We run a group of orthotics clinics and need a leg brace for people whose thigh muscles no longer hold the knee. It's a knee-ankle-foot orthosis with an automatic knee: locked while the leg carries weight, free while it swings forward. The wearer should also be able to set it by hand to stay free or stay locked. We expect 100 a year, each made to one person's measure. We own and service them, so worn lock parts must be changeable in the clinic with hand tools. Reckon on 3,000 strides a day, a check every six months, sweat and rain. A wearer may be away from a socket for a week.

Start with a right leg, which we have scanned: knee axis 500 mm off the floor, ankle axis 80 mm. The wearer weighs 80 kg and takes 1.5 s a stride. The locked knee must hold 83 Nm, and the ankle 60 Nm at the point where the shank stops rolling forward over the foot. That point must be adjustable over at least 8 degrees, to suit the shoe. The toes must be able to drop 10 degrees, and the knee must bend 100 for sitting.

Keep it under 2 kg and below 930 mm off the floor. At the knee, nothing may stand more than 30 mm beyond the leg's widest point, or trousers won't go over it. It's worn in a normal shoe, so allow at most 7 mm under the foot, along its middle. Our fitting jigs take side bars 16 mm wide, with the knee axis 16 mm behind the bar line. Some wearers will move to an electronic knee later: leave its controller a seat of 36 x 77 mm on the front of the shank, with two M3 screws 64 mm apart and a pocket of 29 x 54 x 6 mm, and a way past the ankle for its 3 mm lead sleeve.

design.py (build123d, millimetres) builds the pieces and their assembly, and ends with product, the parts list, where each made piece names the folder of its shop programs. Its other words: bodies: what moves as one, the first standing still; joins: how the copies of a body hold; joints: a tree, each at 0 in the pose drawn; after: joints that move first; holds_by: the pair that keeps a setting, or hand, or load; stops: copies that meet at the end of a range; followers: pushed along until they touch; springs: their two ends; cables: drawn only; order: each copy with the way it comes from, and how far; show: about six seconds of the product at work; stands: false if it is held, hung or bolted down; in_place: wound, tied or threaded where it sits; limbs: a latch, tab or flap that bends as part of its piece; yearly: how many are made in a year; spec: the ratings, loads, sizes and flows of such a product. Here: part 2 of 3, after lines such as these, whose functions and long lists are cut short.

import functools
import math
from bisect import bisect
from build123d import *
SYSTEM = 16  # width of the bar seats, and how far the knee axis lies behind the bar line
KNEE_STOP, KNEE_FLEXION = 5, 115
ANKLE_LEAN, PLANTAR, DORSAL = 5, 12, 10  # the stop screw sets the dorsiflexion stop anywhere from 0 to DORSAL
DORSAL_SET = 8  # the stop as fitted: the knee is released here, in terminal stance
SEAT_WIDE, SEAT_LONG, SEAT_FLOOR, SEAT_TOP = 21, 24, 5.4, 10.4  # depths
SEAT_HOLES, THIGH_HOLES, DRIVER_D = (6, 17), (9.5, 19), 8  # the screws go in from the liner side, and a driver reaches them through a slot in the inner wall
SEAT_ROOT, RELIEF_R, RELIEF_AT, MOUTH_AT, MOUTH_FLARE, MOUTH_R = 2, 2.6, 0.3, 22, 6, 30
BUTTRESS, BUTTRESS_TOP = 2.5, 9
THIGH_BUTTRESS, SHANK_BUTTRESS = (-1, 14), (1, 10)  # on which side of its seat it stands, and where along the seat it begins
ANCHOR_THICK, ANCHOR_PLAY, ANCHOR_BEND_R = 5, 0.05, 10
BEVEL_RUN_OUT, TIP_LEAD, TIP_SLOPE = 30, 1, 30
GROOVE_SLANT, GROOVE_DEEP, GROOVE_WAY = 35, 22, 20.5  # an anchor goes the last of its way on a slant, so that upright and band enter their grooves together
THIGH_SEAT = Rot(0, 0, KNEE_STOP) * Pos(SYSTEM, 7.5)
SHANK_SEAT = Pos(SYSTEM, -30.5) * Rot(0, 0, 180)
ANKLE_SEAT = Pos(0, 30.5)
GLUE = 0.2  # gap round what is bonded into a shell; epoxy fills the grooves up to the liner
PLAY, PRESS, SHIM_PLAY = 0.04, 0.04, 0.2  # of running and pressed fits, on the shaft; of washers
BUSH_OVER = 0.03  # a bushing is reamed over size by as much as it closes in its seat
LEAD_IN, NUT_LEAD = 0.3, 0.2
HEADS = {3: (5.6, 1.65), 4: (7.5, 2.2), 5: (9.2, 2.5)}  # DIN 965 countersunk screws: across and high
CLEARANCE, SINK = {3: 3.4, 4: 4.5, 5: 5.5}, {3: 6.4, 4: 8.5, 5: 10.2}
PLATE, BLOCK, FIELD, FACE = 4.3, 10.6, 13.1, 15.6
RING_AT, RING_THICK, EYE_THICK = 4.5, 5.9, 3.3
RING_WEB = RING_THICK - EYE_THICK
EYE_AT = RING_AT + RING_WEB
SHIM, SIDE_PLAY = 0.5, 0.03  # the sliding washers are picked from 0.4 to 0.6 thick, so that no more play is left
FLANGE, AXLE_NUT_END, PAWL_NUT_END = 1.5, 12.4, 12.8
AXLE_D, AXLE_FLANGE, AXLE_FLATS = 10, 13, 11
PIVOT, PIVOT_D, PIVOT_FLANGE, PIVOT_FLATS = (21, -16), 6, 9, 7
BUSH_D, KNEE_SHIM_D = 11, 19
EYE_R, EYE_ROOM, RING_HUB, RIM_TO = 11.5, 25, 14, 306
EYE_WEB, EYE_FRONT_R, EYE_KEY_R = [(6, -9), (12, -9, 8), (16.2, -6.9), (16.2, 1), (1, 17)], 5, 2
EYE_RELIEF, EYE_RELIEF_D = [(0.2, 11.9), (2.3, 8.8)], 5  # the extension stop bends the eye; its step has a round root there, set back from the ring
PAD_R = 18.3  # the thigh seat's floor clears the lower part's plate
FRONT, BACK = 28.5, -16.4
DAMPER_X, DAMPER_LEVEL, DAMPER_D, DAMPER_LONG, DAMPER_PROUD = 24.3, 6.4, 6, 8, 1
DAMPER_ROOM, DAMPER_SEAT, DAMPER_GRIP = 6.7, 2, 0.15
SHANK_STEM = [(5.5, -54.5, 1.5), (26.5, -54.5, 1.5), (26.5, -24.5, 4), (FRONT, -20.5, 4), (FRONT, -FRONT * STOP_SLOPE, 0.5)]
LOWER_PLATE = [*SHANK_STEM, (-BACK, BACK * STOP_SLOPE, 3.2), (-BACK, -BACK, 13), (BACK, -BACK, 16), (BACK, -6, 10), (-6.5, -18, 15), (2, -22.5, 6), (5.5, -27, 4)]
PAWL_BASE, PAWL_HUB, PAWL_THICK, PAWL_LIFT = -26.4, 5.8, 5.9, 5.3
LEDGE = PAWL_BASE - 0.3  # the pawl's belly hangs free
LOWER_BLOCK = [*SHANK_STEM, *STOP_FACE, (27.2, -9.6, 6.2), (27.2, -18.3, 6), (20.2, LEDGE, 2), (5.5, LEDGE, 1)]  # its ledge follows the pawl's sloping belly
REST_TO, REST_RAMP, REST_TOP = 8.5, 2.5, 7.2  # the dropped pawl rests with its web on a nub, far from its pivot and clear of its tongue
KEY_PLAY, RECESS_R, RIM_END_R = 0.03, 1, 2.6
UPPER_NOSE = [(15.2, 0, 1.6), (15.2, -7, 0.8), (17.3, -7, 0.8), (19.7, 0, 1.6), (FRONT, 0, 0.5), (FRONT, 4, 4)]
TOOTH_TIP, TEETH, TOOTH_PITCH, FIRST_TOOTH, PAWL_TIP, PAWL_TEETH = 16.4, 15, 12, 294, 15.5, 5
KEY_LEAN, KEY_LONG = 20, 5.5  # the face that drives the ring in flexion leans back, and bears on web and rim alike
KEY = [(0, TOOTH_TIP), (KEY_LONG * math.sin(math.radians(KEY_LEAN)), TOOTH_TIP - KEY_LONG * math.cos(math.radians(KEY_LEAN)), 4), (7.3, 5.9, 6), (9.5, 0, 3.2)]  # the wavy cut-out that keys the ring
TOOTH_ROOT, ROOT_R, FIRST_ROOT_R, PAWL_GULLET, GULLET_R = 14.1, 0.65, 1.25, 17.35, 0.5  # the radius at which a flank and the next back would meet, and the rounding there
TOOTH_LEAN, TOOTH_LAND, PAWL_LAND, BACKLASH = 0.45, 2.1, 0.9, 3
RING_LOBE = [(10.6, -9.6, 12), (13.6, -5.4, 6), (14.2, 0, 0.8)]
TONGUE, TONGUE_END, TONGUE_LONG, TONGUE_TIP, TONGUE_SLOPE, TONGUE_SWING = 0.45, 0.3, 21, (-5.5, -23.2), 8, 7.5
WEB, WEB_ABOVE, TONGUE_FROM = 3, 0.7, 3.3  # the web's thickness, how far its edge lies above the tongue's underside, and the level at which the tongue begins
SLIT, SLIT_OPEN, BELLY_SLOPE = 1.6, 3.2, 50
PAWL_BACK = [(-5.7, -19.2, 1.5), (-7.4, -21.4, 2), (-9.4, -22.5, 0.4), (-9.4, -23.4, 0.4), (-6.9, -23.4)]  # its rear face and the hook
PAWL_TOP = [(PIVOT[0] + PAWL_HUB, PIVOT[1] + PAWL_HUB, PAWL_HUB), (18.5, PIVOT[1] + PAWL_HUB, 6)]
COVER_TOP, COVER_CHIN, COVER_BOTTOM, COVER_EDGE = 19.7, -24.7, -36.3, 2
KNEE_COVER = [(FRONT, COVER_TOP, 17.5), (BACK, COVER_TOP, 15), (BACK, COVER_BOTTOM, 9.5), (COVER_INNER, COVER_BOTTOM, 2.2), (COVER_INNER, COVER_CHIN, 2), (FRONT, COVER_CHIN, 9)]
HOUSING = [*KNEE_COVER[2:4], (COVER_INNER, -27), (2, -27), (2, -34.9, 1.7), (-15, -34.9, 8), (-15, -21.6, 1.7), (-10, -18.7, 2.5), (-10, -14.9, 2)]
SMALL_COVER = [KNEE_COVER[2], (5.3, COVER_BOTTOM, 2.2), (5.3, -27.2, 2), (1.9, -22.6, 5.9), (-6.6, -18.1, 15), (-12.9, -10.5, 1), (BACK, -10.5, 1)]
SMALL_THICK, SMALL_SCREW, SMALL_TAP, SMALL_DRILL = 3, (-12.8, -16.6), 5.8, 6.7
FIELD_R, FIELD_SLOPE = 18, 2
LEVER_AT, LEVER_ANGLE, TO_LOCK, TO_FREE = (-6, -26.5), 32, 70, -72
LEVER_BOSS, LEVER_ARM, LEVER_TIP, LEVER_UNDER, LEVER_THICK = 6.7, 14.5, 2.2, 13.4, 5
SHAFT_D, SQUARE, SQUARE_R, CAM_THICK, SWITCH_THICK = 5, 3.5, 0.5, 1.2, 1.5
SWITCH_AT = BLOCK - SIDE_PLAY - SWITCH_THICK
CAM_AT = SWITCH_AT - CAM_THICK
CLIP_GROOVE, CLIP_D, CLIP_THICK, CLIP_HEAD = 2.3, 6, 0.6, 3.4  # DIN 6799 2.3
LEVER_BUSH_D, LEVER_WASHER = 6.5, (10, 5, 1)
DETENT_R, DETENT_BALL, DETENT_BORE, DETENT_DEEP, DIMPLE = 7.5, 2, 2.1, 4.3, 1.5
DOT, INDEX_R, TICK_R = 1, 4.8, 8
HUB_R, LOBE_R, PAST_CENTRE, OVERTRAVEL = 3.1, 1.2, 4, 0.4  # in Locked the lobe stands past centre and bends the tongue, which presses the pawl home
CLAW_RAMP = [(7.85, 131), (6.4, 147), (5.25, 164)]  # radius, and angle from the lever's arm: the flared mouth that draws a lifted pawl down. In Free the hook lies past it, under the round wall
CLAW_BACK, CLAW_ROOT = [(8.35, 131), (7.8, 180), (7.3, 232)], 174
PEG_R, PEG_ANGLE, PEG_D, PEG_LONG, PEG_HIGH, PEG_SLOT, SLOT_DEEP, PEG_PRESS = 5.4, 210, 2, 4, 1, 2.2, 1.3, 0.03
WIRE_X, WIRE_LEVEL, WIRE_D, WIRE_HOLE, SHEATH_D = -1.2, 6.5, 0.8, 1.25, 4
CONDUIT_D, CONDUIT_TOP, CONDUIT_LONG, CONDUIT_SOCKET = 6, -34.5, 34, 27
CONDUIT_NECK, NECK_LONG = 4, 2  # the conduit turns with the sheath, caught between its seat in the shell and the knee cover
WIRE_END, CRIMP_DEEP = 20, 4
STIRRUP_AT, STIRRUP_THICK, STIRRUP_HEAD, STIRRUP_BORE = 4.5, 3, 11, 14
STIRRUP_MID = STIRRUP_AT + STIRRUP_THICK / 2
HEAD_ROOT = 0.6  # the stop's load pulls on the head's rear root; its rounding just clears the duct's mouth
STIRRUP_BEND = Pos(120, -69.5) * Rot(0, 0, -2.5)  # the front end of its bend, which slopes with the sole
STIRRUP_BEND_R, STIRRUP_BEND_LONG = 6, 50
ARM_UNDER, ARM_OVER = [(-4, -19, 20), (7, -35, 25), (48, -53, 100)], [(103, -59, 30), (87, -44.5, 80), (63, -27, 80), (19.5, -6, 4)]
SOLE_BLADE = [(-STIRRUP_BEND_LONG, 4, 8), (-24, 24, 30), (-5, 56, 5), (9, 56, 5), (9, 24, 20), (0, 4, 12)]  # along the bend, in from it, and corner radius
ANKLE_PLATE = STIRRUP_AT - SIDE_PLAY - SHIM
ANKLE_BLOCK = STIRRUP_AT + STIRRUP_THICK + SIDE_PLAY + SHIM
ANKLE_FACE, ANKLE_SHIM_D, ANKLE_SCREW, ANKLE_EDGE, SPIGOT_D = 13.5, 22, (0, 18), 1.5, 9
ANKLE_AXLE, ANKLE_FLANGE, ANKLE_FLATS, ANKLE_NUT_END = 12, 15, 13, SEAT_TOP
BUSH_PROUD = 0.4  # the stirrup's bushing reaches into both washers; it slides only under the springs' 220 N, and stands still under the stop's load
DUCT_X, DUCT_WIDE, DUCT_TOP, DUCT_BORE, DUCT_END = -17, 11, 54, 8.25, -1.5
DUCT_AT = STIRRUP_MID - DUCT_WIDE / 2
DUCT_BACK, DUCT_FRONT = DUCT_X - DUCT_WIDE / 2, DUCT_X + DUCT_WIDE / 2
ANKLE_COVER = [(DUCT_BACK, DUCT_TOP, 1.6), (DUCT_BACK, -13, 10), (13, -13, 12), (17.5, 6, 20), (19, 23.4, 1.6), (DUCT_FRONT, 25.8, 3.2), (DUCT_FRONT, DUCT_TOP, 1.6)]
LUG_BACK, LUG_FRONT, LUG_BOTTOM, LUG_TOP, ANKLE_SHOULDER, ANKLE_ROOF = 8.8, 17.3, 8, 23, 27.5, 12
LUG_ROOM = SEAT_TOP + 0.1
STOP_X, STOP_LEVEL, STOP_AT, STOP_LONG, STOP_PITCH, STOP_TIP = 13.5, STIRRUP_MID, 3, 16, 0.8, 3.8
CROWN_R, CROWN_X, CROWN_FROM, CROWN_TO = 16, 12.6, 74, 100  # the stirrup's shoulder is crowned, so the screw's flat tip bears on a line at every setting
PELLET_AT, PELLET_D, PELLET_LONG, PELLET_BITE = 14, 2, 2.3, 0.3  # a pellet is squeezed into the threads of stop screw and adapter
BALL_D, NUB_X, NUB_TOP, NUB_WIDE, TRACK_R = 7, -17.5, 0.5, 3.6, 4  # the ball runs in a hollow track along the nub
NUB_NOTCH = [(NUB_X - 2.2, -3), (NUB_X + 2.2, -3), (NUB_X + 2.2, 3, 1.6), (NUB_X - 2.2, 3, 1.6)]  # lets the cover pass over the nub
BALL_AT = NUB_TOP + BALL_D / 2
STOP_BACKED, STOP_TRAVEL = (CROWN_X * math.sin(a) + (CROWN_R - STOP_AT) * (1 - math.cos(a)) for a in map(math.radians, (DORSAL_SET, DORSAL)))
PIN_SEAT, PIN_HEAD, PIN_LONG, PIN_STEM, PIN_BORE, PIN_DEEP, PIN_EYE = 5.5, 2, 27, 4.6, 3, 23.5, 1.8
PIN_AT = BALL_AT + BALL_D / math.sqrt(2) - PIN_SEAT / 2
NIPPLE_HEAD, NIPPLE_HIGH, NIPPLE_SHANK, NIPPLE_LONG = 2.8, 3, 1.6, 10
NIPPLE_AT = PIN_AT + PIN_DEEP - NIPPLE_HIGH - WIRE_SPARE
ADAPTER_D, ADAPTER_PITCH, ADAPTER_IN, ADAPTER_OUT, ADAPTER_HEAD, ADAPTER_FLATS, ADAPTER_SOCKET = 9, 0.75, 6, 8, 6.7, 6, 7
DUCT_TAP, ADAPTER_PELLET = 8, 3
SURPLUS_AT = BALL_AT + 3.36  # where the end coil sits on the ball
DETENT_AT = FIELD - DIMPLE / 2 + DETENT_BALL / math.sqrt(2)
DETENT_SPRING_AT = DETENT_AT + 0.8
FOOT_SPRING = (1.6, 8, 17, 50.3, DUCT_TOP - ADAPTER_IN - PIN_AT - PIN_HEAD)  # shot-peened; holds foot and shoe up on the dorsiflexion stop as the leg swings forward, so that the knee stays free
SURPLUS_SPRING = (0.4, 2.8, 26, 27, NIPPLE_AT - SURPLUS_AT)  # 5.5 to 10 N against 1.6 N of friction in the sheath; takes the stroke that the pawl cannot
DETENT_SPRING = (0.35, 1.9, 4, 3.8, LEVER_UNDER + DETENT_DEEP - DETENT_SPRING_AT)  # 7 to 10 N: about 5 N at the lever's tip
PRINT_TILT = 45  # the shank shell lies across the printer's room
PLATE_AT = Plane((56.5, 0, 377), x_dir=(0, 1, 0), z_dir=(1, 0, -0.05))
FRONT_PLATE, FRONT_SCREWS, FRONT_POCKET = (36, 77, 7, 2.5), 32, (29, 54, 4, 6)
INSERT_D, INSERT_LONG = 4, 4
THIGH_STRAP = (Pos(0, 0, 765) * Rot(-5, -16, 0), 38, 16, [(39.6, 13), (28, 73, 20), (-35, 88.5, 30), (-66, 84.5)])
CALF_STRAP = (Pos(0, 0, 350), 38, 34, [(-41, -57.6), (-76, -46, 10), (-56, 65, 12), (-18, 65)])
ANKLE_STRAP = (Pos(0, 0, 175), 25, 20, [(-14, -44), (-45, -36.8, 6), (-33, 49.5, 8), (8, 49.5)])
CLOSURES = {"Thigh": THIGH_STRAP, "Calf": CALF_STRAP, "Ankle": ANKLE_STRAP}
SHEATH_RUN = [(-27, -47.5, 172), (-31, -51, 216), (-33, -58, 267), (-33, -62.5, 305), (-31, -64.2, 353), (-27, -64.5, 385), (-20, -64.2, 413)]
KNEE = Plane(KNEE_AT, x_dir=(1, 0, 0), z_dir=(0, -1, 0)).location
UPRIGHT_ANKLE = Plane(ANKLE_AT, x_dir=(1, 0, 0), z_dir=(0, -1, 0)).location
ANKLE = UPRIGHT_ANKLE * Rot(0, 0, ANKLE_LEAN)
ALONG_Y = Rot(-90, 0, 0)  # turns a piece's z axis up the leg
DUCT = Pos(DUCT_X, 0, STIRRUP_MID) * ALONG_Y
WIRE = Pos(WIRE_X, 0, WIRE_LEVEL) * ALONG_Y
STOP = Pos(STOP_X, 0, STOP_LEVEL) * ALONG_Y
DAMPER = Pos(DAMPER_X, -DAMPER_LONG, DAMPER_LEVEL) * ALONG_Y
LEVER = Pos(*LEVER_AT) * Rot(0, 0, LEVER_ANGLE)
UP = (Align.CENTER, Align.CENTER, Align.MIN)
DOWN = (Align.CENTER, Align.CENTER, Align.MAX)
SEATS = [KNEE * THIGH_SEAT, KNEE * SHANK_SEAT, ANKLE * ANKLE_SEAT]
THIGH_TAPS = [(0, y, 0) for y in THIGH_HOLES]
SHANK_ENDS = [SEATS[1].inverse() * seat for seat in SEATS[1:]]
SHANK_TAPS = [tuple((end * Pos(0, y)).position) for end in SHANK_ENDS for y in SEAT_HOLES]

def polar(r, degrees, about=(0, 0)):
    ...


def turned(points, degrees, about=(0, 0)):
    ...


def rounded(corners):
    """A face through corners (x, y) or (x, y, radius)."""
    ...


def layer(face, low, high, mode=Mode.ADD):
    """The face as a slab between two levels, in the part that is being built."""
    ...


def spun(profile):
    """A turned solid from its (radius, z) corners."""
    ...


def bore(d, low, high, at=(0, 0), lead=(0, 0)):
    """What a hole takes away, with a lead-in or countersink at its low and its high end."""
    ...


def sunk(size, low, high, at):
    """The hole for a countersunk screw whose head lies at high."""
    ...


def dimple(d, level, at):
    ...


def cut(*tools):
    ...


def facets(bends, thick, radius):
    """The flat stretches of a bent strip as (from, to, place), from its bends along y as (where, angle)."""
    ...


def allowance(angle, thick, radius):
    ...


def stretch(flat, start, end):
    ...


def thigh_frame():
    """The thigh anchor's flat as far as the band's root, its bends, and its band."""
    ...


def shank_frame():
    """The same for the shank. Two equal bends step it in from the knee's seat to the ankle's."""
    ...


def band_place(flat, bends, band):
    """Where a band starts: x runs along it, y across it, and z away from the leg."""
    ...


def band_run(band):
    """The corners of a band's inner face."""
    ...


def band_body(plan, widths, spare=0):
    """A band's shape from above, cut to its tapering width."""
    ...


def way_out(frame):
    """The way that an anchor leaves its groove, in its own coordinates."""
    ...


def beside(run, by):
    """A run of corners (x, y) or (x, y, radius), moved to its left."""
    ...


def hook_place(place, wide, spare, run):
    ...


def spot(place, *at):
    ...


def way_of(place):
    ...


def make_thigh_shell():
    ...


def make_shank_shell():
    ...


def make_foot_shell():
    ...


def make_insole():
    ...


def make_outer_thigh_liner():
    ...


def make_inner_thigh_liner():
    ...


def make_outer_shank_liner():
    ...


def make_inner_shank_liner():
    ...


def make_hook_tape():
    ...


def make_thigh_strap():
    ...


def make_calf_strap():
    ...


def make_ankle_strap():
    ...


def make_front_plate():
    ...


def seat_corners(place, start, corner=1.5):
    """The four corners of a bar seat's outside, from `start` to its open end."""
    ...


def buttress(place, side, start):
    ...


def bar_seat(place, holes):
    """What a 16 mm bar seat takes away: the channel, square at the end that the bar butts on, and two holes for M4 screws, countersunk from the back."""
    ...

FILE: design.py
def flange_outline(d, flats, play=0):
    """A bearing nut's flange, or with play its recess; the flats keep the nut from turning."""
    with BuildSketch() as outline:
        if play:
            RectangleRounded(flats + play, d + 1, 1.7)
        else:
            Circle(d / 2)
            Rectangle(flats, d + 1, mode=Mode.INTERSECT)
    return outline.sketch.face()


def anchor_bevels():
    """The bevels of an anchor's end, as (line with the metal to its left, height, slope): one along each edge, which runs out past the seat's mouth, and a lead-in across the tip."""
    half = (SYSTEM - ANCHOR_PLAY) / 2
    edge = [(half, -1), (half, SEAT_LONG + 1), polar(6, 90 - BEVEL_RUN_OUT, (half, SEAT_LONG + 1))]
    return [(edge, SEAT_ROOT, 45), ([(-x, y) for x, y in edge[::-1]], SEAT_ROOT, 45), ([(-half - 1, 0), (half + 1, 0)], TIP_LEAD, TIP_SLOPE)]


def anchor(frame, holes, seats):
    flat, bends, band = frame
    run = band_run(band)
    with BuildPart() as bar:
        ends = []
        for start, end, place in facets(bends, ANCHOR_THICK, ANCHOR_BEND_R):
            piece = extrude(stretch(flat, start, end).moved(place), amount=ANCHOR_THICK, dir=way_of(place))
            ends += [piece.faces().sort_by(Axis.Y)[k] for k in (0, -1)]
        for faces in zip(ends[1:-1:2], ends[2::2]):  # the slight bends
            loft(faces, ruled=True)
        add(band_body([*run, *beside(run, ANCHOR_THICK)[::-1]], band[2]).moved(band_place(*frame)))
        for seat in seats:
            for edge, high, slope in anchor_bevels():
                cuts = [(z, beside(edge, (high - z) / math.tan(math.radians(slope)))) for z in (-0.5, high + 0.5)]
                loft([rounded([*line, *beside(edge, -2)[::-1]]).moved(seat * Pos(0, 0, z)) for z, line in cuts], ruled=True, mode=Mode.SUBTRACT)
        cut(*(bore(4, 0, ANCHOR_THICK, at) for at in holes))
    return bar.part


def make_anchor():
    return anchor(shank_frame(), SHANK_TAPS, SHANK_ENDS)


def make_thigh_anchor():
    return anchor(thigh_frame(), THIGH_TAPS, [Location()])


def bearing_nut(d, flange, flats, end, thread):
    r = (d - PLAY) / 2
    with BuildPart() as nut:
        add(spun([(0, FLANGE), (r, FLANGE), (r, end - NUT_LEAD), (r - NUT_LEAD, end), (0, end)]))
        layer(flange_outline(flange, flats), 0, FLANGE)
        cut(bore(thread, 0, end))
    return nut.part


def make_knee_axle_nut():
    return bearing_nut(AXLE_D, AXLE_FLANGE, AXLE_FLATS, AXLE_NUT_END, 5)


def make_pawl_nut():
    return bearing_nut(PIVOT_D, PIVOT_FLANGE, PIVOT_FLATS, PAWL_NUT_END, 4)


def make_ankle_axle_nut():
    return bearing_nut(ANKLE_AXLE, ANKLE_FLANGE, ANKLE_FLATS, ANKLE_NUT_END, 5)


def tube(outside, inside, long, lead=0):
    with BuildPart() as piece:
        with BuildSketch():
            Circle(outside / 2)
            Circle(inside / 2, mode=Mode.SUBTRACT)
        extrude(amount=long)
        if lead:
            chamfer(piece.edges().group_by(Axis.Z)[-1].sort_by(SortBy.RADIUS)[-1], lead)
    return piece.part


def make_knee_washer():
    return tube(KNEE_SHIM_D, AXLE_D + SHIM_PLAY, SHIM)


def make_ankle_washer():
    return tube(ANKLE_SHIM_D, STIRRUP_BORE + SHIM_PLAY, SHIM)


def make_lever_washer():
    return tube(LEVER_WASHER[0], LEVER_WASHER[1] + SHIM_PLAY, LEVER_WASHER[2])


def make_ring_bushing():
    return tube(BUSH_D + PRESS, AXLE_D + BUSH_OVER, RING_THICK, NUT_LEAD)


def make_stirrup_bushing():
    return tube(STIRRUP_BORE + PRESS, ANKLE_AXLE + BUSH_OVER, STIRRUP_THICK + 2 * BUSH_PROUD, NUT_LEAD)

def make_lever_bushing():
    return tube(LEVER_BUSH_D - PLAY, SHAFT_D, LEVER_UNDER - LEVER_WASHER[2] - BLOCK, NUT_LEAD)


def coil(wire, outside, coils, free, fitted):
    return tube(outside, outside - 2 * wire, fitted)


def make_foot_spring():
    return coil(*FOOT_SPRING)


def make_surplus_spring():
    return coil(*SURPLUS_SPRING)


def make_detent_spring():
    return coil(*DETENT_SPRING)


# ---------------------------------------------------------------- knee
KNEE_NUTS = (((0, 0), AXLE_D, AXLE_FLANGE, AXLE_FLATS, AXLE_NUT_END, 5), (PIVOT, PIVOT_D, PIVOT_FLANGE, PIVOT_FLATS, PAWL_NUT_END, 4))
INNER_SHIM_AT, OUTER_SHIM_AT = RING_AT - SIDE_PLAY - SHIM, RING_AT + RING_THICK + SIDE_PLAY
PAWL_AT = (PLATE + BLOCK - PAWL_THICK) / 2


def rest_outline():
    """The nub on the ledge; its top follows the web of the dropped pawl."""
    back, foot = SHANK_STEM[0][0], REST_TO + REST_RAMP
    top = [(x, under_tongue(x, 0, WEB_ABOVE), 1) for x in (back, REST_TO)]
    return rounded([(back, LEDGE - 1.1), *top, (foot, LEDGE, 3.2), (foot + 2, LEDGE), (foot + 2, LEDGE - 1.1)])


def make_knee_lower_part():
    with BuildPart() as part:
        layer(rounded(LOWER_PLATE), 0, PLATE)
        layer(rounded(LOWER_BLOCK), PLATE, BLOCK)
        layer(rest_outline(), PLATE, REST_TOP)
        layer(buttress(SHANK_SEAT, *SHANK_BUTTRESS), 0, BUTTRESS_TOP)
        cut(bar_seat(SHANK_SEAT, SEAT_HOLES), bore(KNEE_SHIM_D + 0.4, INNER_SHIM_AT, PLATE))
        cut(bore(DAMPER_D - DAMPER_GRIP, 0, DAMPER_LONG).moved(DAMPER), bore(DAMPER_ROOM, DAMPER_SEAT, DAMPER_LONG).moved(DAMPER))
        for at, d, flange, flats, _, _ in KNEE_NUTS:
            layer(flange_outline(flange, flats, 0.1).moved(Pos(*at)), 0, FLANGE, Mode.SUBTRACT)
            cut(bore(d, FLANGE, PLATE, at, (LEAD_IN, 0)))
    return part.part


def eye_relief():
    with BuildPart() as relief:
        with BuildSketch(Plane.XY.offset(RING_AT - 1)):
            SlotCenterPoint((Vector(EYE_RELIEF[0]) + Vector(EYE_RELIEF[1])) / 2, EYE_RELIEF[1], EYE_RELIEF_D)
        extrude(amount=RING_WEB + 1)
        fillet(relief.edges().group_by(Axis.Z)[-1], RECESS_R)
    return relief.part


def make_knee_upper_part():
    front, *end, back = seat_corners(THIGH_SEAT, 0)
    with BuildPart() as part:
        layer(rounded([*UPPER_NOSE, front, *end, (*spot(THIGH_SEAT, -SEAT_WIDE / 2, 10.5)[:2], 1.7), (0, 18.3, 0.2), *KEY]), RING_AT, SEAT_TOP)
        with BuildSketch(Plane.XY.offset(EYE_AT)) as eye:
            Circle(EYE_R)
            add(rounded([*EYE_WEB, KEY[0], KEY[1][:2]]))
            fillet(eye.vertices().sort_by_distance(KEY[1][:2])[0], EYE_KEY_R)
            fillet(eye.vertices().sort_by_distance(EYE_WEB[0])[0], EYE_FRONT_R)
        extrude(eye.sketch, amount=EYE_THICK)
        with BuildSketch() as pad:  # the seat's floor, behind the head
            add(rounded(seat_corners(THIGH_SEAT, 0.5)))
            Circle(PAD_R, mode=Mode.SUBTRACT)
            with Locations((0, 19)):
                RectangleRounded(16, 30, 1.7, align=(Align.CENTER, Align.MAX), mode=Mode.SUBTRACT)
        extrude(pad.sketch, amount=RING_AT)
        layer(buttress(THIGH_SEAT, *THIGH_BUTTRESS), 0, BUTTRESS_TOP)
        cut(eye_relief(), bar_seat(THIGH_SEAT, THIGH_HOLES), bore(RING_HUB, EYE_AT, SEAT_TOP, lead=(RECESS_R, 0)))
    return part.part


def flank(r, k, on=0):
    """A place on the locking face of the ring's tooth k, or so many degrees on from it."""
    return polar(r, FIRST_TOOTH - k * TOOTH_PITCH + TOOTH_LEAN * (TOOTH_TIP - r) / (TOOTH_TIP - TOOTH_ROOT) + on)


def ring_outline():
    teeth = [(*flank(PAWL_TIP - 0.5, TEETH), 1)]
    for k in reversed(range(TEETH)):
        root = (*flank(TOOTH_ROOT, k), ROOT_R) if k else (*flank(PAWL_TIP - 1.1, k), FIRST_ROOT_R)
        teeth += [flank(TOOTH_TIP, k, -TOOTH_LAND), flank(TOOTH_TIP, k), root]
    key = [(x - KEY_PLAY, y - KEY_PLAY, r) for x, y, r in (RING_LOBE[-1], *KEY[:0:-1], (*KEY[0], 0.8))]
    return rounded([*teeth, *RING_LOBE[:-1], *key])


def eye_recess():
    """What the ring's outer side gives up to the eye: only the toothed rim keeps its whole thickness, as far as the key."""
    root = (KEY[1][0] + 0.15, KEY[1][1])
    with BuildSketch() as recess:
        Circle(EYE_ROOM / 2)
        add(rounded([(0, 0), polar(30, RIM_TO), polar(40, 0), (20, 25), polar(14, 90 + KEY_LEAN, root), root]))
        fillet(recess.vertices().sort_by_distance(root)[0], RIM_END_R)
        fillet(recess.vertices().sort_by_distance(polar(EYE_ROOM / 2, RIM_TO))[0], 0.5)
    return recess.sketch.face()


def make_toothed_ring():
    hub = (RING_HUB - PLAY) / 2
    with BuildPart() as recess:
        layer(eye_recess(), RING_WEB, RING_THICK)
        cut(spun([(0, RING_WEB), (hub, RING_WEB), (hub, RING_THICK - LEAD_IN), (hub - LEAD_IN, RING_THICK), (0, RING_THICK)]))
        fillet(recess.edges().group_by(Axis.Z)[0], RECESS_R)
    with BuildPart() as ring:
        layer(ring_outline(), 0, RING_THICK)
        cut(recess.part)
        cut(bore(BUSH_D, 0, RING_THICK, lead=(LEAD_IN, 0)))
    return ring.part


def pawl_outline():
    """Dropped, before the slit is cut."""
    teeth = [(*flank(TOOTH_TIP + 0.6, -1, BACKLASH - 2), 2)]
    for k in range(PAWL_TEETH):
        root = (*flank(PAWL_GULLET, k, BACKLASH), GULLET_R) if k < PAWL_TEETH - 1 else flank(TOOTH_TIP + 0.1, k, BACKLASH)
        teeth += [flank(PAWL_TIP, k, BACKLASH + PAWL_LAND), flank(PAWL_TIP, k, BACKLASH), root]
    x, y = PIVOT[0] + PAWL_HUB, PIVOT[1] - PAWL_HUB * math.tan(math.radians(45 - BELLY_SLOPE / 2))
    belly = [(TONGUE_TIP[0] + (TONGUE_TIP[1] - PAWL_BASE) / math.tan(math.radians(TONGUE_SLOPE)), PAWL_BASE),
             (x - (y - PAWL_BASE) / math.tan(math.radians(BELLY_SLOPE)), PAWL_BASE, 2), (x, y, PAWL_HUB)]
    return rounded([*PAWL_TOP, *turned(teeth, PAWL_LIFT, PIVOT), *PAWL_BACK, TONGUE_TIP, *belly])


def under_tongue(x, lift=0, above=0):
    """The height of the tongue's underside, or of a line above it, with the pawl lifted by an angle."""
    (tip,), slope = turned([TONGUE_TIP], -lift, PIVOT), math.radians(TONGUE_SLOPE + lift)
    return tip[1] - (x - tip[0]) * math.tan(slope) + above / math.cos(slope)


WIRE_TOP = under_tongue(WIRE_X + WIRE_D / 2, PAWL_LIFT, WEB_ABOVE)
LOBE_AT = (under_tongue(LEVER_AT[0], PAWL_LIFT) - LEVER_AT[1]) * math.cos(math.radians(TONGUE_SLOPE + PAWL_LIFT)) + OVERTRAVEL - LOBE_R
LOBE_ANGLE = 90 - TONGUE_SLOPE - PAWL_LIFT + PAST_CENTRE - LEVER_ANGLE - TO_LOCK
PAWL_LAID = Rot(0, 0, TONGUE_SLOPE)  # the pawl is made with its tongue along x
PAWL_HOME = Pos(*PIVOT, PAWL_AT) * Rot(0, 0, -PAWL_LIFT) * Pos(-PIVOT[0], -PIVOT[1]) * PAWL_LAID.inverse()  # lifted into the ring
TONGUE_LAID = Pos(*turned([TONGUE_TIP], TONGUE_SLOPE)[0])


def slit_outline():
    """Over the tongue and round its tip, from the front. It opens toward the tip, as the tongue bends."""
    r, end = SLIT / 2 - 0.02, TONGUE_LONG + SLIT / 2
    return rounded([(0, -2), (0, TONGUE_END), (end, TONGUE, r), (end, TONGUE + SLIT, r), (TONGUE_LONG / 2.5, TONGUE + SLIT),
                    (-SLIT, SLIT_OPEN + 0.2, r), (-SLIT, -2)]).moved(TONGUE_LAID)


def relief_outline():
    """Beside the tongue, from the back: it frees the tongue from the web, and lets the wire pass."""
    r, end = SLIT / 2, TONGUE_LONG + SLIT + 1
    return rounded([(-SLIT, -2), (end, -2), (end, WEB_ABOVE, r), (-SLIT, WEB_ABOVE, r)]).moved(TONGUE_LAID)


def make_pawl():
    with BuildPart() as pawl:
        layer(pawl_outline().moved(PAWL_LAID), 0, PAWL_THICK)
        layer(slit_outline(), WEB, PAWL_THICK, Mode.SUBTRACT)
        layer(relief_outline(), 0, TONGUE_FROM, Mode.SUBTRACT)
        cut(bore(PIVOT_D, 0, PAWL_THICK, PIVOT, (LEAD_IN, LEAD_IN)).moved(PAWL_LAID))
    return pawl.part


def field_outline(r):
    """The sunk field that the lever's arm sweeps."""
    x, y = LEVER_AT[0], LEVER_AT[1] + r * math.sqrt(2)
    return rounded([(x, y, r), (x - 50, y - 50), (x + 50, y - 50)])


PEG_SPARE = math.degrees((PEG_SLOT - PEG_D) / 2 / PEG_R)
PEG_FROM, PEG_SWEEP = LEVER_ANGLE + PEG_ANGLE + TO_FREE + PEG_SPARE, TO_LOCK - TO_FREE - 2 * PEG_SPARE
DETENTS = [polar(DETENT_R, LEVER_ANGLE + a, LEVER_AT) for a in (TO_FREE, 0, TO_LOCK)]
TICKS = [polar(TICK_R, LEVER_ANGLE + 180 + a, LEVER_AT) for a in (TO_FREE, 0, TO_LOCK)]


def make_knee_cover():
    stop = 90 + KNEE_FLEXION  # the upper part's key face meets the housing's end here
    with BuildPart() as cover:
        layer(rounded(KNEE_COVER), BLOCK, FACE)
        fillet(cover.edges().group_by(Axis.Z)[-1], COVER_EDGE)
        layer(field_outline(FIELD_R), FIELD, FACE, Mode.SUBTRACT)
        loft([field_outline(FIELD_R + out).moved(Pos(0, 0, FACE - FIELD_SLOPE + out)) for out in (0, FIELD_SLOPE + 1)], ruled=True, mode=Mode.SUBTRACT)
        layer(rounded([*HOUSING, polar(TOOTH_TIP + 0.6, stop), polar(BACK / math.cos(math.radians(stop)), stop)]), PLATE, BLOCK)
        with Locations((WIRE_X, COVER_BOTTOM, PLATE)):  # notch for the conduit
            Box(CONDUIT_NECK + 0.3, 4, WIRE_LEVEL - PLATE + CONDUIT_NECK / 2 + 0.15, align=UP, mode=Mode.SUBTRACT)
        cut(bore(KNEE_SHIM_D + 0.4, BLOCK, OUTER_SHIM_AT + SHIM))
        for at, d, _, _, end, screw in KNEE_NUTS:
            cut(bore(d, BLOCK, end, at), sunk(screw, BLOCK, FACE, at))
        cut(bore(LEVER_BUSH_D, BLOCK, FIELD, LEVER_AT, (LEAD_IN, 0)), bore(LEVER_WASHER[0] + 0.2, LEVER_UNDER - LEVER_WASHER[2], FIELD, LEVER_AT))
        with BuildSketch(Plane.XY.offset(BLOCK)):  # the switching pawl's peg runs in this slot
            with BuildLine(mode=Mode.PRIVATE) as arc:
                CenterArc(LEVER_AT, PEG_R, PEG_FROM, PEG_SWEEP)
            SlotArc(arc.wire(), PEG_SLOT)
        extrude(amount=SLOT_DEEP, mode=Mode.SUBTRACT)
        cut(*(dimple(DIMPLE, FIELD, at) for at in DETENTS), *(dimple(DOT, FIELD, at) for at in TICKS))
        cut(bore(3, PLATE, PLATE + SMALL_TAP, SMALL_SCREW), bore(2.5, PLATE, PLATE + SMALL_DRILL, SMALL_SCREW))
    return cover.part


def make_small_cover():
    with BuildPart() as cover:
        layer(rounded(SMALL_COVER), 0, SMALL_THICK)
        cut(bore(CLEARANCE[3], 0, SMALL_THICK, SMALL_SCREW, ((SINK[3] - CLEARANCE[3]) / 2, 0)))
    return cover.part


CLIP_AT = CAM_AT - CLIP_THICK
SHAFT_END = CLIP_AT - 1.1


def lever_outline():
    with BuildSketch() as outline:
        Circle(LEVER_BOSS)
        add(rounded([(0, -4.6), (LEVER_ARM + LEVER_TIP, -LEVER_TIP, 2), (LEVER_ARM + LEVER_TIP, LEVER_TIP, 2), (0, 4.6)]))
        fillet([v for v in outline.vertices() if 3 < v.X < LEVER_BOSS], 5)
    return outline.sketch.face()


def make_mode_lever():
    shoulder, top = SWITCH_AT + SWITCH_THICK, LEVER_UNDER + LEVER_THICK
    with BuildPart() as lever:
        layer(lever_outline(), LEVER_UNDER, top)
        fillet(lever.edges().group_by(Axis.Z)[-1], 1)
        add(bore(SHAFT_D - PLAY, shoulder, LEVER_UNDER))
        with BuildSketch(Plane.XY.offset(CAM_AT)):
            RectangleRounded(SQUARE - PLAY, SQUARE - PLAY, SQUARE_R)
        extrude(amount=CAM_THICK + SWITCH_THICK)
        add([bore(CLIP_GROOVE, SHAFT_END, CAM_AT), bore(CLIP_HEAD, SHAFT_END, CLIP_AT - 0.05)])
        cut(bore(DETENT_BORE, LEVER_UNDER, LEVER_UNDER + DETENT_DEEP, (DETENT_R, 0)), dimple(DOT, top, (-INDEX_R, 0)))
    return lever.part


def make_switching_pawl():
    """In Free its claw ramps the pawl's hook down, and holds it"""
    gap = (CLAW_RAMP[-1][0] - HUB_R) / 2
    with BuildPart() as switch:
        with BuildSketch() as outline:
            with BuildLine():
                ramp = ThreePointArc(*(polar(*p) for p in CLAW_RAMP))
                back = ThreePointArc(*(polar(*p) for p in CLAW_BACK))
                Line(ramp @ 0, back @ 0)
                Polyline(back @ 1, (0, 0), ramp @ 1)
            make_face()
            with BuildLine(mode=Mode.PRIVATE) as mouth:
                CenterArc((0, 0), HUB_R + gap, CLAW_RAMP[0][1], CLAW_ROOT - CLAW_RAMP[0][1])
            SlotArc(mouth.wire(), 2 * gap, mode=Mode.SUBTRACT)
            Circle(HUB_R)
            fillet(outline.vertices().sort_by_distance(polar(HUB_R, CLAW_BACK[-1][1]))[0], 1)
            RectangleRounded(SQUARE, SQUARE, SQUARE_R, mode=Mode.SUBTRACT)
        extrude(outline.sketch, amount=SWITCH_THICK)
        cut(bore(PEG_D - PEG_PRESS, 0, SWITCH_THICK, polar(PEG_R, PEG_ANGLE)))
    return switch.part


def make_lock_cam():
    """Its lobe lifts the pawl's tongue in Locked. The lobe's rear flank is cut back, so the pawl's hook dips past it as the teeth ratchet"""
    with BuildPart() as cam:
        with BuildSketch() as outline:
            flank = math.degrees(math.acos((HUB_R - LOBE_R) / LOBE_AT))
            nose = polar(LOBE_AT, LOBE_ANGLE)
            Circle(HUB_R)
            with Locations(nose):
                Circle(LOBE_R)
            add(rounded([polar(HUB_R, LOBE_ANGLE - flank), polar(LOBE_R, LOBE_ANGLE - flank, nose), polar(LOBE_R, LOBE_ANGLE + 90, nose), polar(LOBE_R, LOBE_ANGLE + 90)]))
            RectangleRounded(SQUARE, SQUARE, SQUARE_R, mode=Mode.SUBTRACT)
        extrude(outline.sketch, amount=CAM_THICK)
    return cam.part


def make_conduit():
    r, neck, shoulder = CONDUIT_D / 2, CONDUIT_NECK / 2, CONDUIT_LONG - NECK_LONG
    with BuildPart() as conduit:
        add(spun([(0, 0), (r - NUT_LEAD, 0), (r, NUT_LEAD), (r, shoulder), (neck, shoulder), (neck, CONDUIT_LONG - LEAD_IN), (neck - LEAD_IN, CONDUIT_LONG), (0, CONDUIT_LONG)]))
        cut(bore(WIRE_HOLE, 0, CONDUIT_LONG), bore(SHEATH_D, 0, CONDUIT_SOCKET))
    return conduit.part


# ---------------------------------------------------------------- ankle
def make_ankle_upper_part():
    half, (_, *end, _) = SEAT_WIDE / 2, seat_corners(ANKLE_SEAT, 0)
    stem = [(LUG_FRONT, LUG_TOP, 1), (half, LUG_TOP, 1.7), *end]
    lug = [(LUG_BACK, LUG_BOTTOM, 2), (LUG_FRONT, LUG_BOTTOM)]
    with BuildPart() as part:
        layer(rounded([*stem, (-half, -11.5, 10), (half, -11.5, 10), (half, LUG_BOTTOM, 1.7), lug[1]]), 0, ANKLE_PLATE)
        layer(rounded([*stem, (-half, ANKLE_ROOF, 1), (LUG_BACK, ANKLE_ROOF, 1.7), *lug]), ANKLE_PLATE, ANKLE_BLOCK)
        layer(rounded([*stem, (-half, ANKLE_SHOULDER, 1.5), (LUG_BACK, ANKLE_SHOULDER, 1.7), *lug]), ANKLE_BLOCK, SEAT_TOP)
        add(bore(SPIGOT_D - PLAY, ANKLE_BLOCK, SEAT_TOP, ANKLE_SCREW))  # the cover hands its share of the axle's load to this spigot
        layer(flange_outline(ANKLE_FLANGE, ANKLE_FLATS, 0.1), 0, FLANGE, Mode.SUBTRACT)
        cut(bar_seat(ANKLE_SEAT, SEAT_HOLES), bore(ANKLE_AXLE, FLANGE, ANKLE_PLATE, lead=(LEAD_IN, 0)), bore(5, 0, SEAT_TOP, ANKLE_SCREW))
        cut(bore(5, LUG_BOTTOM - 3, LUG_TOP + 2).moved(STOP), bore(PELLET_D, STOP_LEVEL, SEAT_TOP, (STOP_X, PELLET_AT)))
    return part.part


def make_ankle_cover():
    with BuildPart() as cover:
        layer(rounded(ANKLE_COVER), ANKLE_BLOCK, ANKLE_FACE)
        fillet(cover.edges().group_by(Axis.Z)[-1], ANKLE_EDGE)
        layer(rounded([ANKLE_COVER[0], (DUCT_BACK, 0), (DUCT_FRONT, 0), ANKLE_COVER[-1]]), DUCT_AT, ANKLE_BLOCK)
        layer(rounded(NUB_NOTCH), DUCT_AT, STIRRUP_AT, Mode.SUBTRACT)
        layer(rounded([(LUG_BACK - 0.2, 5, 3.2), (12, 0, 3.2), (30, 0), (30, 30), (LUG_BACK - 0.2, 30)]), ANKLE_BLOCK, LUG_ROOM, Mode.SUBTRACT)
        cut(bore(ANKLE_AXLE, ANKLE_BLOCK, ANKLE_NUT_END, lead=(LEAD_IN, 0)), bore(SPIGOT_D, ANKLE_BLOCK, LUG_ROOM, ANKLE_SCREW, (LEAD_IN, 0)))
        cut(*(sunk(5, ANKLE_BLOCK, ANKLE_FACE, at) for at in ((0, 0), ANKLE_SCREW)))
        cut(spun([(0, DUCT_END - DUCT_BORE / 2 / math.tan(math.radians(70))), (DUCT_BORE / 2, DUCT_END), (DUCT_BORE / 2, DUCT_TOP), (0, DUCT_TOP)]).moved(DUCT), bore(ADAPTER_D, DUCT_TOP - DUCT_TAP, DUCT_TOP).moved(DUCT))
    return cover.part


def stirrup_outline():
    """From the side: the crowned shoulder for the stop screw in front, the nub for the ball behind, the arm below, and the sole's blade laid flat."""
    inner, outer, tail = NUB_X + NUB_WIDE / 2, NUB_X - NUB_WIDE / 2, DUCT_BACK + 0.3
    shoulder = math.tan(math.radians(PLANTAR))  # meets the mouth of the duct, on both sides of the nub, in full plantar flexion
    crown = (CROWN_X, STOP_AT - CROWN_R)
    head = [(*polar(CROWN_R, CROWN_FROM, crown), 0), (0, 0), (inner, inner * shoulder, 0.5), (inner, NUB_RIM, 0.3), (outer, NUB_RIM, 0.3),
            (outer, outer * shoulder, 0.5), (tail, tail * shoulder, 0.3), (tail + 0.8, -8, 3)]
    with BuildSketch() as outline:
        blade = [(-STIRRUP_BEND_LONG, 4.5, 6), *((x, -CRANK_LONG - inward, r) for x, inward, r in SOLE_BLADE), (0, 1.5, 2)]
        add(rounded([*turned(head, ANKLE_LEAN), *ARM_UNDER, *((*spot(STIRRUP_BEND, x, y)[:2], r) for x, y, r in blade), *ARM_OVER]))
        with BuildLine():
            arc = CenterArc(turned([crown], ANKLE_LEAN)[0], CROWN_R, CROWN_FROM + ANKLE_LEAN, CROWN_TO - CROWN_FROM)
            Polyline(arc @ 1, (0, 0), arc @ 0)
        make_face()
        Circle(STIRRUP_HEAD)
        fillet(outline.vertices().sort_by_distance(polar(STIRRUP_HEAD, 180 + PLANTAR + ANKLE_LEAN))[0], HEAD_ROOT)
    return outline.sketch.face()


NUB_RIM = NUB_TOP + 0.4
CRANK_LONG = allowance(90, STIRRUP_THICK, STIRRUP_BEND_R)
CRANK_AXIS = Axis((0, 0, STIRRUP_AT - STIRRUP_BEND_R), (1, 0, 0))
CRANK = Pos(CRANK_AXIS.position) * Rot(90, 0, 0) * Pos(0, CRANK_LONG, STIRRUP_BEND_R - STIRRUP_AT)  # takes the flat blade to its bent place


def stirrup_pocket():
    """The rebate in the foot shell's wall and sole, into which the stirrup is lowered and bonded."""
    edge = Face(stirrup_outline().outer_wire().offset_2d(GLUE)).moved(STIRRUP_BEND.inverse())
    floor, back = STIRRUP_AT + STIRRUP_THICK + GLUE, -STIRRUP_BEND_LONG - GLUE
    with BuildPart() as pocket:
        layer(stretch(edge, 0, 200), STIRRUP_AT - 1.5, floor)
        layer(rounded([(-STIRRUP_BEND_LONG / 2, 0), (GLUE, 0), (GLUE, 90), (-125, 90), (-125, 58)]), STIRRUP_AT - 1.5, floor)
        corner = rounded([(-STIRRUP_BEND_R - STIRRUP_THICK - GLUE, CRANK_AXIS.position.Z), (-STIRRUP_BEND_R - STIRRUP_THICK - GLUE, floor, STIRRUP_BEND_R + STIRRUP_THICK), (20, floor), (20, CRANK_AXIS.position.Z)])
        extrude(Plane.YZ.offset(back) * corner, amount=GLUE - back)
        extrude(stretch(edge, -200, -CRANK_LONG).moved(CRANK * Pos(0, 0, floor)), amount=20, dir=(0, 1, 0))
    return pocket.part.moved(UPRIGHT_ANKLE * STIRRUP_BEND)


def make_stirrup():
    top, flat = STIRRUP_AT + STIRRUP_THICK, stirrup_outline().moved(STIRRUP_BEND.inverse())
    with BuildPart() as stirrup:
        arm = layer(stretch(flat, 0, 200).moved(STIRRUP_BEND), STIRRUP_AT, top)
        revolve(arm.faces().sort_by(Axis.Y.located(STIRRUP_BEND))[0], CRANK_AXIS.located(STIRRUP_BEND), 90)
        extrude(stretch(flat, -200, -CRANK_LONG).moved(STIRRUP_BEND * CRANK * Pos(0, 0, STIRRUP_AT)), amount=STIRRUP_THICK, dir=way_of(STIRRUP_BEND * CRANK))
        with Locations(Rot(0, 0, ANKLE_LEAN) * Pos(NUB_X, NUB_TOP + TRACK_R, STIRRUP_MID) * Rot(0, 90, 0)):
            Cylinder(TRACK_R, NUB_WIDE + 1, mode=Mode.SUBTRACT)
        cut(bore(STIRRUP_BORE, STIRRUP_AT, top))
    return stirrup.part


def make_spring_pin():
    head, stem = DUCT_BORE / 2 - 0.05, PIN_STEM / 2
    with BuildPart() as pin:
        add(spun([(0, 0), (head - LEAD_IN, 0), (head, LEAD_IN), (head, PIN_HEAD), (stem, PIN_HEAD), (stem, PIN_LONG - LEAD_IN), (stem - LEAD_IN, PIN_LONG), (0, PIN_LONG)]))
        cut(bore(PIN_BORE, 0, PIN_DEEP, lead=((PIN_SEAT - PIN_BORE) / 2, 0)), bore(PIN_EYE, 0, PIN_LONG))
    return pin.part


def make_wire_nipple():
    with BuildPart() as nipple:
        Cylinder(NIPPLE_HEAD / 2, NIPPLE_HIGH, align=UP)
        Cylinder(NIPPLE_SHANK / 2, NIPPLE_LONG, align=UP)
        cut(bore(WIRE_D, NIPPLE_LONG - CRIMP_DEEP, NIPPLE_LONG))
    return nipple.part

ADAPTER_PLUG = Pos(0, 0, ADAPTER_PELLET) * Rot(90, 0, 0) * Pos(0, 0, ADAPTER_D / 2 + PELLET_BITE - PELLET_LONG)


def make_adapter_screw():
    r, head, top = ADAPTER_D / 2, ADAPTER_HEAD / 2, ADAPTER_IN + ADAPTER_OUT
    with BuildPart() as adapter:
        add(spun([(0, 0), (r - 0.6, 0), (r, 0.6), (r, ADAPTER_IN - 0.5), (head, ADAPTER_IN), (head, top - LEAD_IN), (head - LEAD_IN, top), (0, top)]))
        with Locations((0, 0, ADAPTER_IN + 3)):
            with GridLocations(ADAPTER_FLATS + 2, 0, 2, 1):
                Box(2, ADAPTER_HEAD, ADAPTER_OUT, align=UP, mode=Mode.SUBTRACT)
        cut(bore(SHEATH_D, top - ADAPTER_SOCKET, top), bore(WIRE_HOLE, 0, top), bore(PELLET_D, 0, PELLET_LONG).moved(ADAPTER_PLUG))
    return adapter.part


# ---------------------------------------------------------------- bought
def screw(d, long):
    """Countersunk, with a six-lobe recess."""
    lobes, (head, high) = {3: 2.4, 4: 3.3, 5: 3.9}[d] / 2, HEADS[d]
    neck = (d - SINK[d]) / 2
    with BuildPart() as part:
        add(spun([(0, -long), (d * 0.4, -long), (d / 2, d * 0.1 - long), (d / 2, neck), (head / 2, neck + (head - d) / 2), (head / 2, neck + high), (0, neck + high)]))
        layer(rounded([(*polar(lobes * (0.62 if k % 2 else 1.12), 30 * k), lobes * (0.3 if k % 2 else 0.17)) for k in range(12)]), -d * 0.35, 1, Mode.SUBTRACT)
    return part.part


def make_stop_screw():
    with BuildPart() as part:
        add(spun([(0, -STOP_LONG), (STOP_TIP / 2, -STOP_LONG), (2.5, 2.5 - STOP_TIP / 2 - STOP_LONG), (2.5, 0), (0, 0)]))
        with BuildSketch():
            RegularPolygon(1.25, 6, major_radius=False)
        extrude(amount=-3, mode=Mode.SUBTRACT)
    return part.part


def make_retaining_washer():
    with BuildPart() as clip:
        with BuildSketch():
            Circle(CLIP_D / 2)
            Circle(CLIP_GROOVE / 2, mode=Mode.SUBTRACT)
            add(rounded([(0, -0.97), (1, -0.97), (4, -2), (4, 2), (1, 0.97), (0, 0.97)]), mode=Mode.SUBTRACT)
        extrude(amount=CLIP_THICK)
    return clip.part


def make_insert():
    with BuildPart() as part:
        Cylinder(INSERT_D / 2, INSERT_LONG, align=DOWN)
        Hole(1.5)
    return part.part


def make_stop_peg():
    with BuildPart() as part:
        Cylinder(PEG_D / 2, PEG_LONG, align=UP)
        chamfer(part.edges().filter_by(GeomType.CIRCLE), 0.2)
    return part.part


def plug(d, long):
    with BuildPart() as part:
        Cylinder(d / 2, long, align=UP)
    return part.part


def ball(d):
    with BuildPart() as part:
        Sphere(d / 2)
    return part.part


if __name__ == "__main__":
    anchor_screw, ankle_screw, plate_screw, insert = screw(4, 10), screw(5, 12), screw(3, 6), make_insert()
    knee_washer, ankle_washer, hook_tape, pellet = make_knee_washer(), make_ankle_washer(), make_hook_tape(), plug(PELLET_D, PELLET_LONG)
    front = [PLATE_AT.location * Pos(0, y) for y in (-FRONT_SCREWS, FRONT_SCREWS)]
    assembly = Compound(children=[
        Rot(0, -PRINT_TILT, 0) * make_shank_shell(),  # Shank shell-1
        Location() * make_thigh_shell(),  # Thigh shell-1
        Location() * make_foot_shell(),  # Foot shell-1
        Location() * make_outer_thigh_liner(),  # Outer thigh liner-1
        Location() * make_inner_thigh_liner(),  # Inner thigh liner-1
        Location() * make_outer_shank_liner(),  # Outer shank liner-1
        Location() * make_inner_shank_liner(),  # Inner shank liner-1
        Location() * make_insole(),  # Insole-1
        THIGH_STRAP[0] * make_thigh_strap(),  # Thigh strap-1
        CALF_STRAP[0] * make_calf_strap(),  # Calf strap-1
        ANKLE_STRAP[0] * make_ankle_strap(),  # Ankle strap-1
        *[hook_place(*closure) * hook_tape for closure in CLOSURES.values()],  # Hook tape
        PLATE_AT.location * make_front_plate(),  # Front plate-1
        *[place * insert for place in front],  # Insert
        *[place * Pos(0, 0, FRONT_PLATE[3]) * plate_screw for place in front],  # Plate screw
        SEATS[0] * Pos(0, 0, SEAT_FLOOR) * make_thigh_anchor(),  # Thigh anchor-1
        SEATS[1] * Pos(0, 0, SEAT_FLOOR) * make_anchor(),  # Anchor-1
        *[seat * Pos(0, y) * Rot(180, 0, 0) * anchor_screw for seat, holes in zip(SEATS, (THIGH_HOLES, SEAT_HOLES, SEAT_HOLES)) for y in holes],  # Anchor screw
        KNEE * make_knee_lower_part(),  # Knee lower part-1
        KNEE * make_knee_upper_part(),  # Knee upper part-1
        KNEE * Pos(0, 0, RING_AT) * make_toothed_ring(),  # Toothed ring-1
        KNEE * Pos(0, 0, RING_AT) * make_ring_bushing(),  # Ring bushing-1
        KNEE * PAWL_HOME * make_pawl(),  # Pawl-1
        KNEE * make_knee_axle_nut(),  # Knee axle nut-1
        KNEE * Pos(*PIVOT) * make_pawl_nut(),  # Pawl nut-1
        *[KNEE * Pos(0, 0, level) * knee_washer for level in (INNER_SHIM_AT, OUTER_SHIM_AT)],  # Knee washer
        KNEE * DAMPER * plug(DAMPER_D, DAMPER_LONG),  # Stop damper-1
        KNEE * make_knee_cover(),  # Knee cover-1
        KNEE * Pos(0, 0, PLATE - SMALL_THICK) * make_small_cover(),  # Small cover-1
        KNEE * Pos(0, 0, FACE) * screw(5, 14),  # Knee axle screw-1
        KNEE * Pos(*PIVOT, FACE) * screw(4, 14),  # Pawl screw-1
        KNEE * Pos(*SMALL_SCREW, PLATE - SMALL_THICK) * Rot(180, 0, 0) * screw(3, 8),  # Small cover screw-1
        KNEE * LEVER * make_mode_lever(),  # Mode lever-1
        KNEE * LEVER * Pos(0, 0, BLOCK) * make_lever_bushing(),  # Lever bushing-1
        KNEE * LEVER * Pos(0, 0, LEVER_UNDER - LEVER_WASHER[2]) * make_lever_washer(),  # Lever washer-1
        KNEE * LEVER * Pos(DETENT_R, 0, DETENT_AT) * ball(DETENT_BALL),  # Detent ball-1
        KNEE * LEVER * Pos(DETENT_R, 0, DETENT_SPRING_AT) * make_detent_spring(),  # Detent spring-1
        KNEE * LEVER * Pos(0, 0, SWITCH_AT) * make_switching_pawl(),  # Switching pawl-1
        KNEE * LEVER * Pos(*polar(PEG_R, PEG_ANGLE), BLOCK + PEG_HIGH - PEG_LONG) * make_stop_peg(),  # Stop peg-1
        KNEE * LEVER * Pos(0, 0, CAM_AT) * make_lock_cam(),  # Lock cam-1
        KNEE * Pos(*LEVER_AT, CLIP_AT) * Rot(0, 0, -90) * make_retaining_washer(),  # Retaining washer-1
        KNEE * WIRE * Pos(0, 0, CONDUIT_TOP - CONDUIT_LONG) * make_conduit(),  # Conduit-1
        KNEE * WIRE * Pos(0, 0, WIRE_TOP - WIRE_END) * plug(WIRE_D, WIRE_END),  # Wire end-1
        ANKLE * make_ankle_upper_part(),  # Ankle upper part-1
        ANKLE * make_ankle_cover(),  # Ankle cover-1
        UPRIGHT_ANKLE * make_stirrup(),  # Stirrup-1
        ANKLE * Pos(0, 0, STIRRUP_AT - BUSH_PROUD) * make_stirrup_bushing(),  # Stirrup bushing-1
        ANKLE * make_ankle_axle_nut(),  # Ankle axle nut-1
        *[ANKLE * Pos(0, 0, level) * ankle_washer for level in (ANKLE_PLATE, ANKLE_BLOCK - SHIM)],  # Ankle washer
        *[ANKLE * Pos(*at, ANKLE_FACE) * ankle_screw for at in ((0, 0), ANKLE_SCREW)],  # Ankle screw
        ANKLE * STOP * Pos(0, 0, STOP_AT + STOP_BACKED + STOP_LONG) * make_stop_screw(),  # Stop screw-1
        ANKLE * Pos(STOP_X, PELLET_AT, LUG_ROOM - PELLET_LONG) * pellet,  # Securing pin-1
        ANKLE * DUCT * Pos(0, 0, BALL_AT) * ball(BALL_D),  # Ankle ball-1
        ANKLE * DUCT * Pos(0, 0, PIN_AT) * make_spring_pin(),  # Spring pin-1
        ANKLE * DUCT * Pos(0, 0, PIN_AT + PIN_HEAD) * make_foot_spring(),  # Foot spring-1
        ANKLE * DUCT * Pos(0, 0, SURPLUS_AT) * make_surplus_spring(),  # Surplus spring-1
        ANKLE * DUCT * Pos(0, 0, NIPPLE_AT) * make_wire_nipple(),  # Wire nipple-1
        ANKLE * DUCT * Pos(0, 0, DUCT_TOP - ADAPTER_IN) * make_adapter_screw(),  # Adapter screw-1
        ANKLE * DUCT * Pos(0, 0, DUCT_TOP - ADAPTER_IN) * ADAPTER_PLUG * pellet,  # Securing pin-2
    ])


def made(material, finish):
    return {"material": material, "finish": finish}


def countersunk(d, pitch, long):
    return {"bought": f"DIN965 M{d}x{long} six-lobe countersunk screw", "material": "stainless steel 304", "finish": "stainless steel",
            "threads": [{"male": True, "d": d, "pitch": pitch, "from": [0, 0, (d - SINK[d]) / 2], "to": [0, 0, -long]}]}


def put(copies, way=None, travel=30):
    return {"put": copies.split(", "), **({"from": list(way), "travel": travel} if way else {})}


def moves(copies, *path):
    return {"put": copies.split(", "), "path": [list(p) for p in path]}


GREEN, NAVY, SILVER, STEEL = "#24563a paint", "#15183c felt", "#dcdde0 aluminium", "stainless steel"
HARDENED, ALUMINIUM, ACETAL = made("stainless steel 420", STEEL), made("aluminium 7075-T6", SILVER), made("acetal (POM)", "#303030 plastic")
TURNED, SPRING, WEBBING = made("stainless steel 303", STEEL), made("spring steel", "steel"), made("fabric", "#15183c fabric")
MADE = {
    **dict.fromkeys(["Thigh shell", "Shank shell", "Foot shell"], made("PA12", GREEN)),
    **dict.fromkeys(["Outer thigh liner", "Inner thigh liner", "Outer shank liner", "Inner shank liner"], made("felt", NAVY)),
    "Insole": made("leather", "#2b3350 leather"),
    **dict.fromkeys(["Thigh strap", "Calf strap", "Ankle strap", "Hook tape"], WEBBING),
    "Front plate": made("acetal (POM)", "black plastic"),
    **dict.fromkeys(["Thigh anchor", "Anchor"], made("alloy steel 42CrMo4", "zinc steel")),
    **dict.fromkeys(["Knee lower part", "Knee upper part", "Toothed ring"], HARDENED),
    **dict.fromkeys(["Pawl", "Ankle upper part", "Stirrup", "Knee axle nut", "Pawl nut", "Ankle axle nut"], HARDENED),
    **dict.fromkeys(["Knee cover", "Small cover", "Mode lever", "Ankle cover"], ALUMINIUM),
    **dict.fromkeys(["Switching pawl", "Lock cam"], made("stainless spring steel 301", STEEL)),
    "Spring pin": TURNED,
    "Wire nipple": made("stainless steel 304", STEEL),
    "Adapter screw": {**TURNED, "threads": [{"male": True, "d": ADAPTER_D, "pitch": ADAPTER_PITCH, "from": [0, 0, 0], "to": [0, 0, ADAPTER_IN]}]},
    **dict.fromkeys(["Ring bushing", "Stirrup bushing"], made("phosphor bronze", "bronze")),
    "Lever bushing": ACETAL,
    **dict.fromkeys(["Knee washer", "Ankle washer", "Lever washer"], made("PET", "white plastic")),
    "Conduit": made("PA6", "#303030 plastic"),
    **dict.fromkeys(["Foot spring", "Surplus spring", "Detent spring"], SPRING),
}
MADE["Ankle cover"] = {**ALUMINIUM, "finish": "#bfc1c5 aluminium", "threads": [{"male": False, "d": ADAPTER_D, "pitch": ADAPTER_PITCH, "from": spot(DUCT, 0, 0, DUCT_TOP), "to": spot(DUCT, 0, 0, DUCT_TOP - DUCT_TAP)}]}
OUT, IN, ABOVE = (0, -1, 0), (0, 1, 0), (0, 0, 1)
UP_DUCT, FORWARD = way_of(ANKLE * DUCT), way_of(PLATE_AT.location)
UP_THIGH, UP_STIRRUP = way_of(SEATS[0] * ALONG_Y), way_of(UPRIGHT_ANKLE * STIRRUP_BEND * ALONG_Y)
OFF_THIGH, OFF_SHANK = (Vector(way_of(seat * Plane((0, 0, 0), z_dir=way_out(frame())).location)) * GROOVE_WAY for seat, frame in zip(SEATS, (thigh_frame, shank_frame)))
STOP_IN, STOP_OUT = (360 * (travel - STOP_BACKED) / STOP_PITCH for travel in (0, STOP_TRAVEL))
RELEASED = {"ankle": -DORSAL_SET}
SHEATH = [*[["shank", spot(ANKLE * DUCT, 0, 0, DUCT_TOP + ADAPTER_OUT + s), UP_DUCT] for s in (-ADAPTER_SOCKET, 2)], *[["shank", p] for p in SHEATH_RUN],
          *[["shank", spot(KNEE * WIRE, 0, 0, CONDUIT_TOP - CONDUIT_LONG + s), ABOVE] for s in (0, CONDUIT_SOCKET)]]

product = {
    "name": "Knee-ankle-foot orthosis with automatic knee joint",
    "yearly": 100,  # each made to one wearer's measure
    "pieces": {
        **{name: {"folder": name.lower().replace(" ", "_"), **kind} for name, kind in MADE.items()},
        # the screws of both joints are listed plain, but go in with medium threadlocker
        "Knee axle screw": countersunk(5, 0.8, 14),
        "Pawl screw": countersunk(4, 0.7, 14),
        "Small cover screw": countersunk(3, 0.5, 8),
        "Ankle screw": countersunk(5, 0.8, 12),
        "Anchor screw": countersunk(4, 0.7, 10),
        "Plate screw": {**countersunk(3, 0.5, 6), "finish": "blackened steel"},
        "Stop screw": {"bought": f"ISO4026 M5x{STOP_LONG}"},
        "Stop peg": {"bought": f"ISO2338 {PEG_D}x{PEG_LONG}"},
        "Insert": {"bought": f"INSERT M3x{INSERT_LONG}"},
        "Retaining washer": {"bought": f"DIN6799 {CLIP_GROOVE}"},
        "Ankle ball": {"bought": f"BALL {BALL_D}"},
        "Detent ball": {"bought": f"BALL {DETENT_BALL}"},
        "Wire end": {"bought": f"spring wire {WIRE_D}, cut to length", "material": "stainless spring steel 301", "finish": STEEL},  # the push wire's top end; the rest is a cable
        "Stop damper": {"bought": f"polyurethane round cord {DAMPER_D} x {DAMPER_LONG}, 55 Shore D", "material": "TPU", "finish": "black plastic"},
        "Securing pin": {"bought": f"polyurethane round cord {PELLET_D} x {PELLET_LONG}", "material": "TPU", "finish": "white plastic"},
    },
    "bodies": {
        "shank": ["Shank shell-1"],
        "thigh": ["Thigh shell-1", "Outer thigh liner-1", "Inner thigh liner-1", "Thigh strap-1", "Hook tape-1", "Thigh anchor-1", "Anchor screw-1", "Anchor screw-2", "Knee upper part-1", "Toothed ring-1", "Ring bushing-1"],
        "foot": ["Foot shell-1", "Insole-1", "Stirrup-1", "Stirrup bushing-1"],
        "pawl": ["Pawl-1"],
        "lever": ["Mode lever-1", "Switching pawl-1", "Stop peg-1", "Lock cam-1", "Retaining washer-1", "Detent spring-1"],
        "detent": ["Detent ball-1"],
        "pin": ["Spring pin-1", "Ankle ball-1"],
        "wire": ["Wire nipple-1", "Wire end-1"],  # the two ends of one wire, which is crimped into the nipple and bends in its sheath
        "stop": ["Stop screw-1"],
    },
    "joins": [
        ["Thigh anchor-1", "Thigh shell-1", "glue"], ["Anchor-1", "Shank shell-1", "glue"], ["Stirrup-1", "Foot shell-1", "glue"],
        *[[f"{side} {part} liner-1", f"{part.title()} shell-1", "glue"] for side in ("Outer", "Inner") for part in ("thigh", "shank")],
        ["Insole-1", "Foot shell-1", "glue"],
        ["Thigh strap-1", "Thigh shell-1", "glue"], ["Calf strap-1", "Shank shell-1", "glue"], ["Ankle strap-1", "Shank shell-1", "glue"],
        ["Hook tape-1", "Thigh strap-1", "sew"], ["Hook tape-2", "Calf strap-1", "sew"], ["Hook tape-3", "Ankle strap-1", "sew"],
        ["Insert-1", "Shank shell-1", "press"], ["Insert-2", "Shank shell-1", "press"],  # knurled, and melted in
        ["Ring bushing-1", "Toothed ring-1", "press"], ["Stirrup bushing-1", "Stirrup-1", "press"],
        ["Stop peg-1", "Switching pawl-1", "press"], ["Stop damper-1", "Knee lower part-1", "press"], ["Knee washer-2", "Knee cover-1", "glue"],
    ],
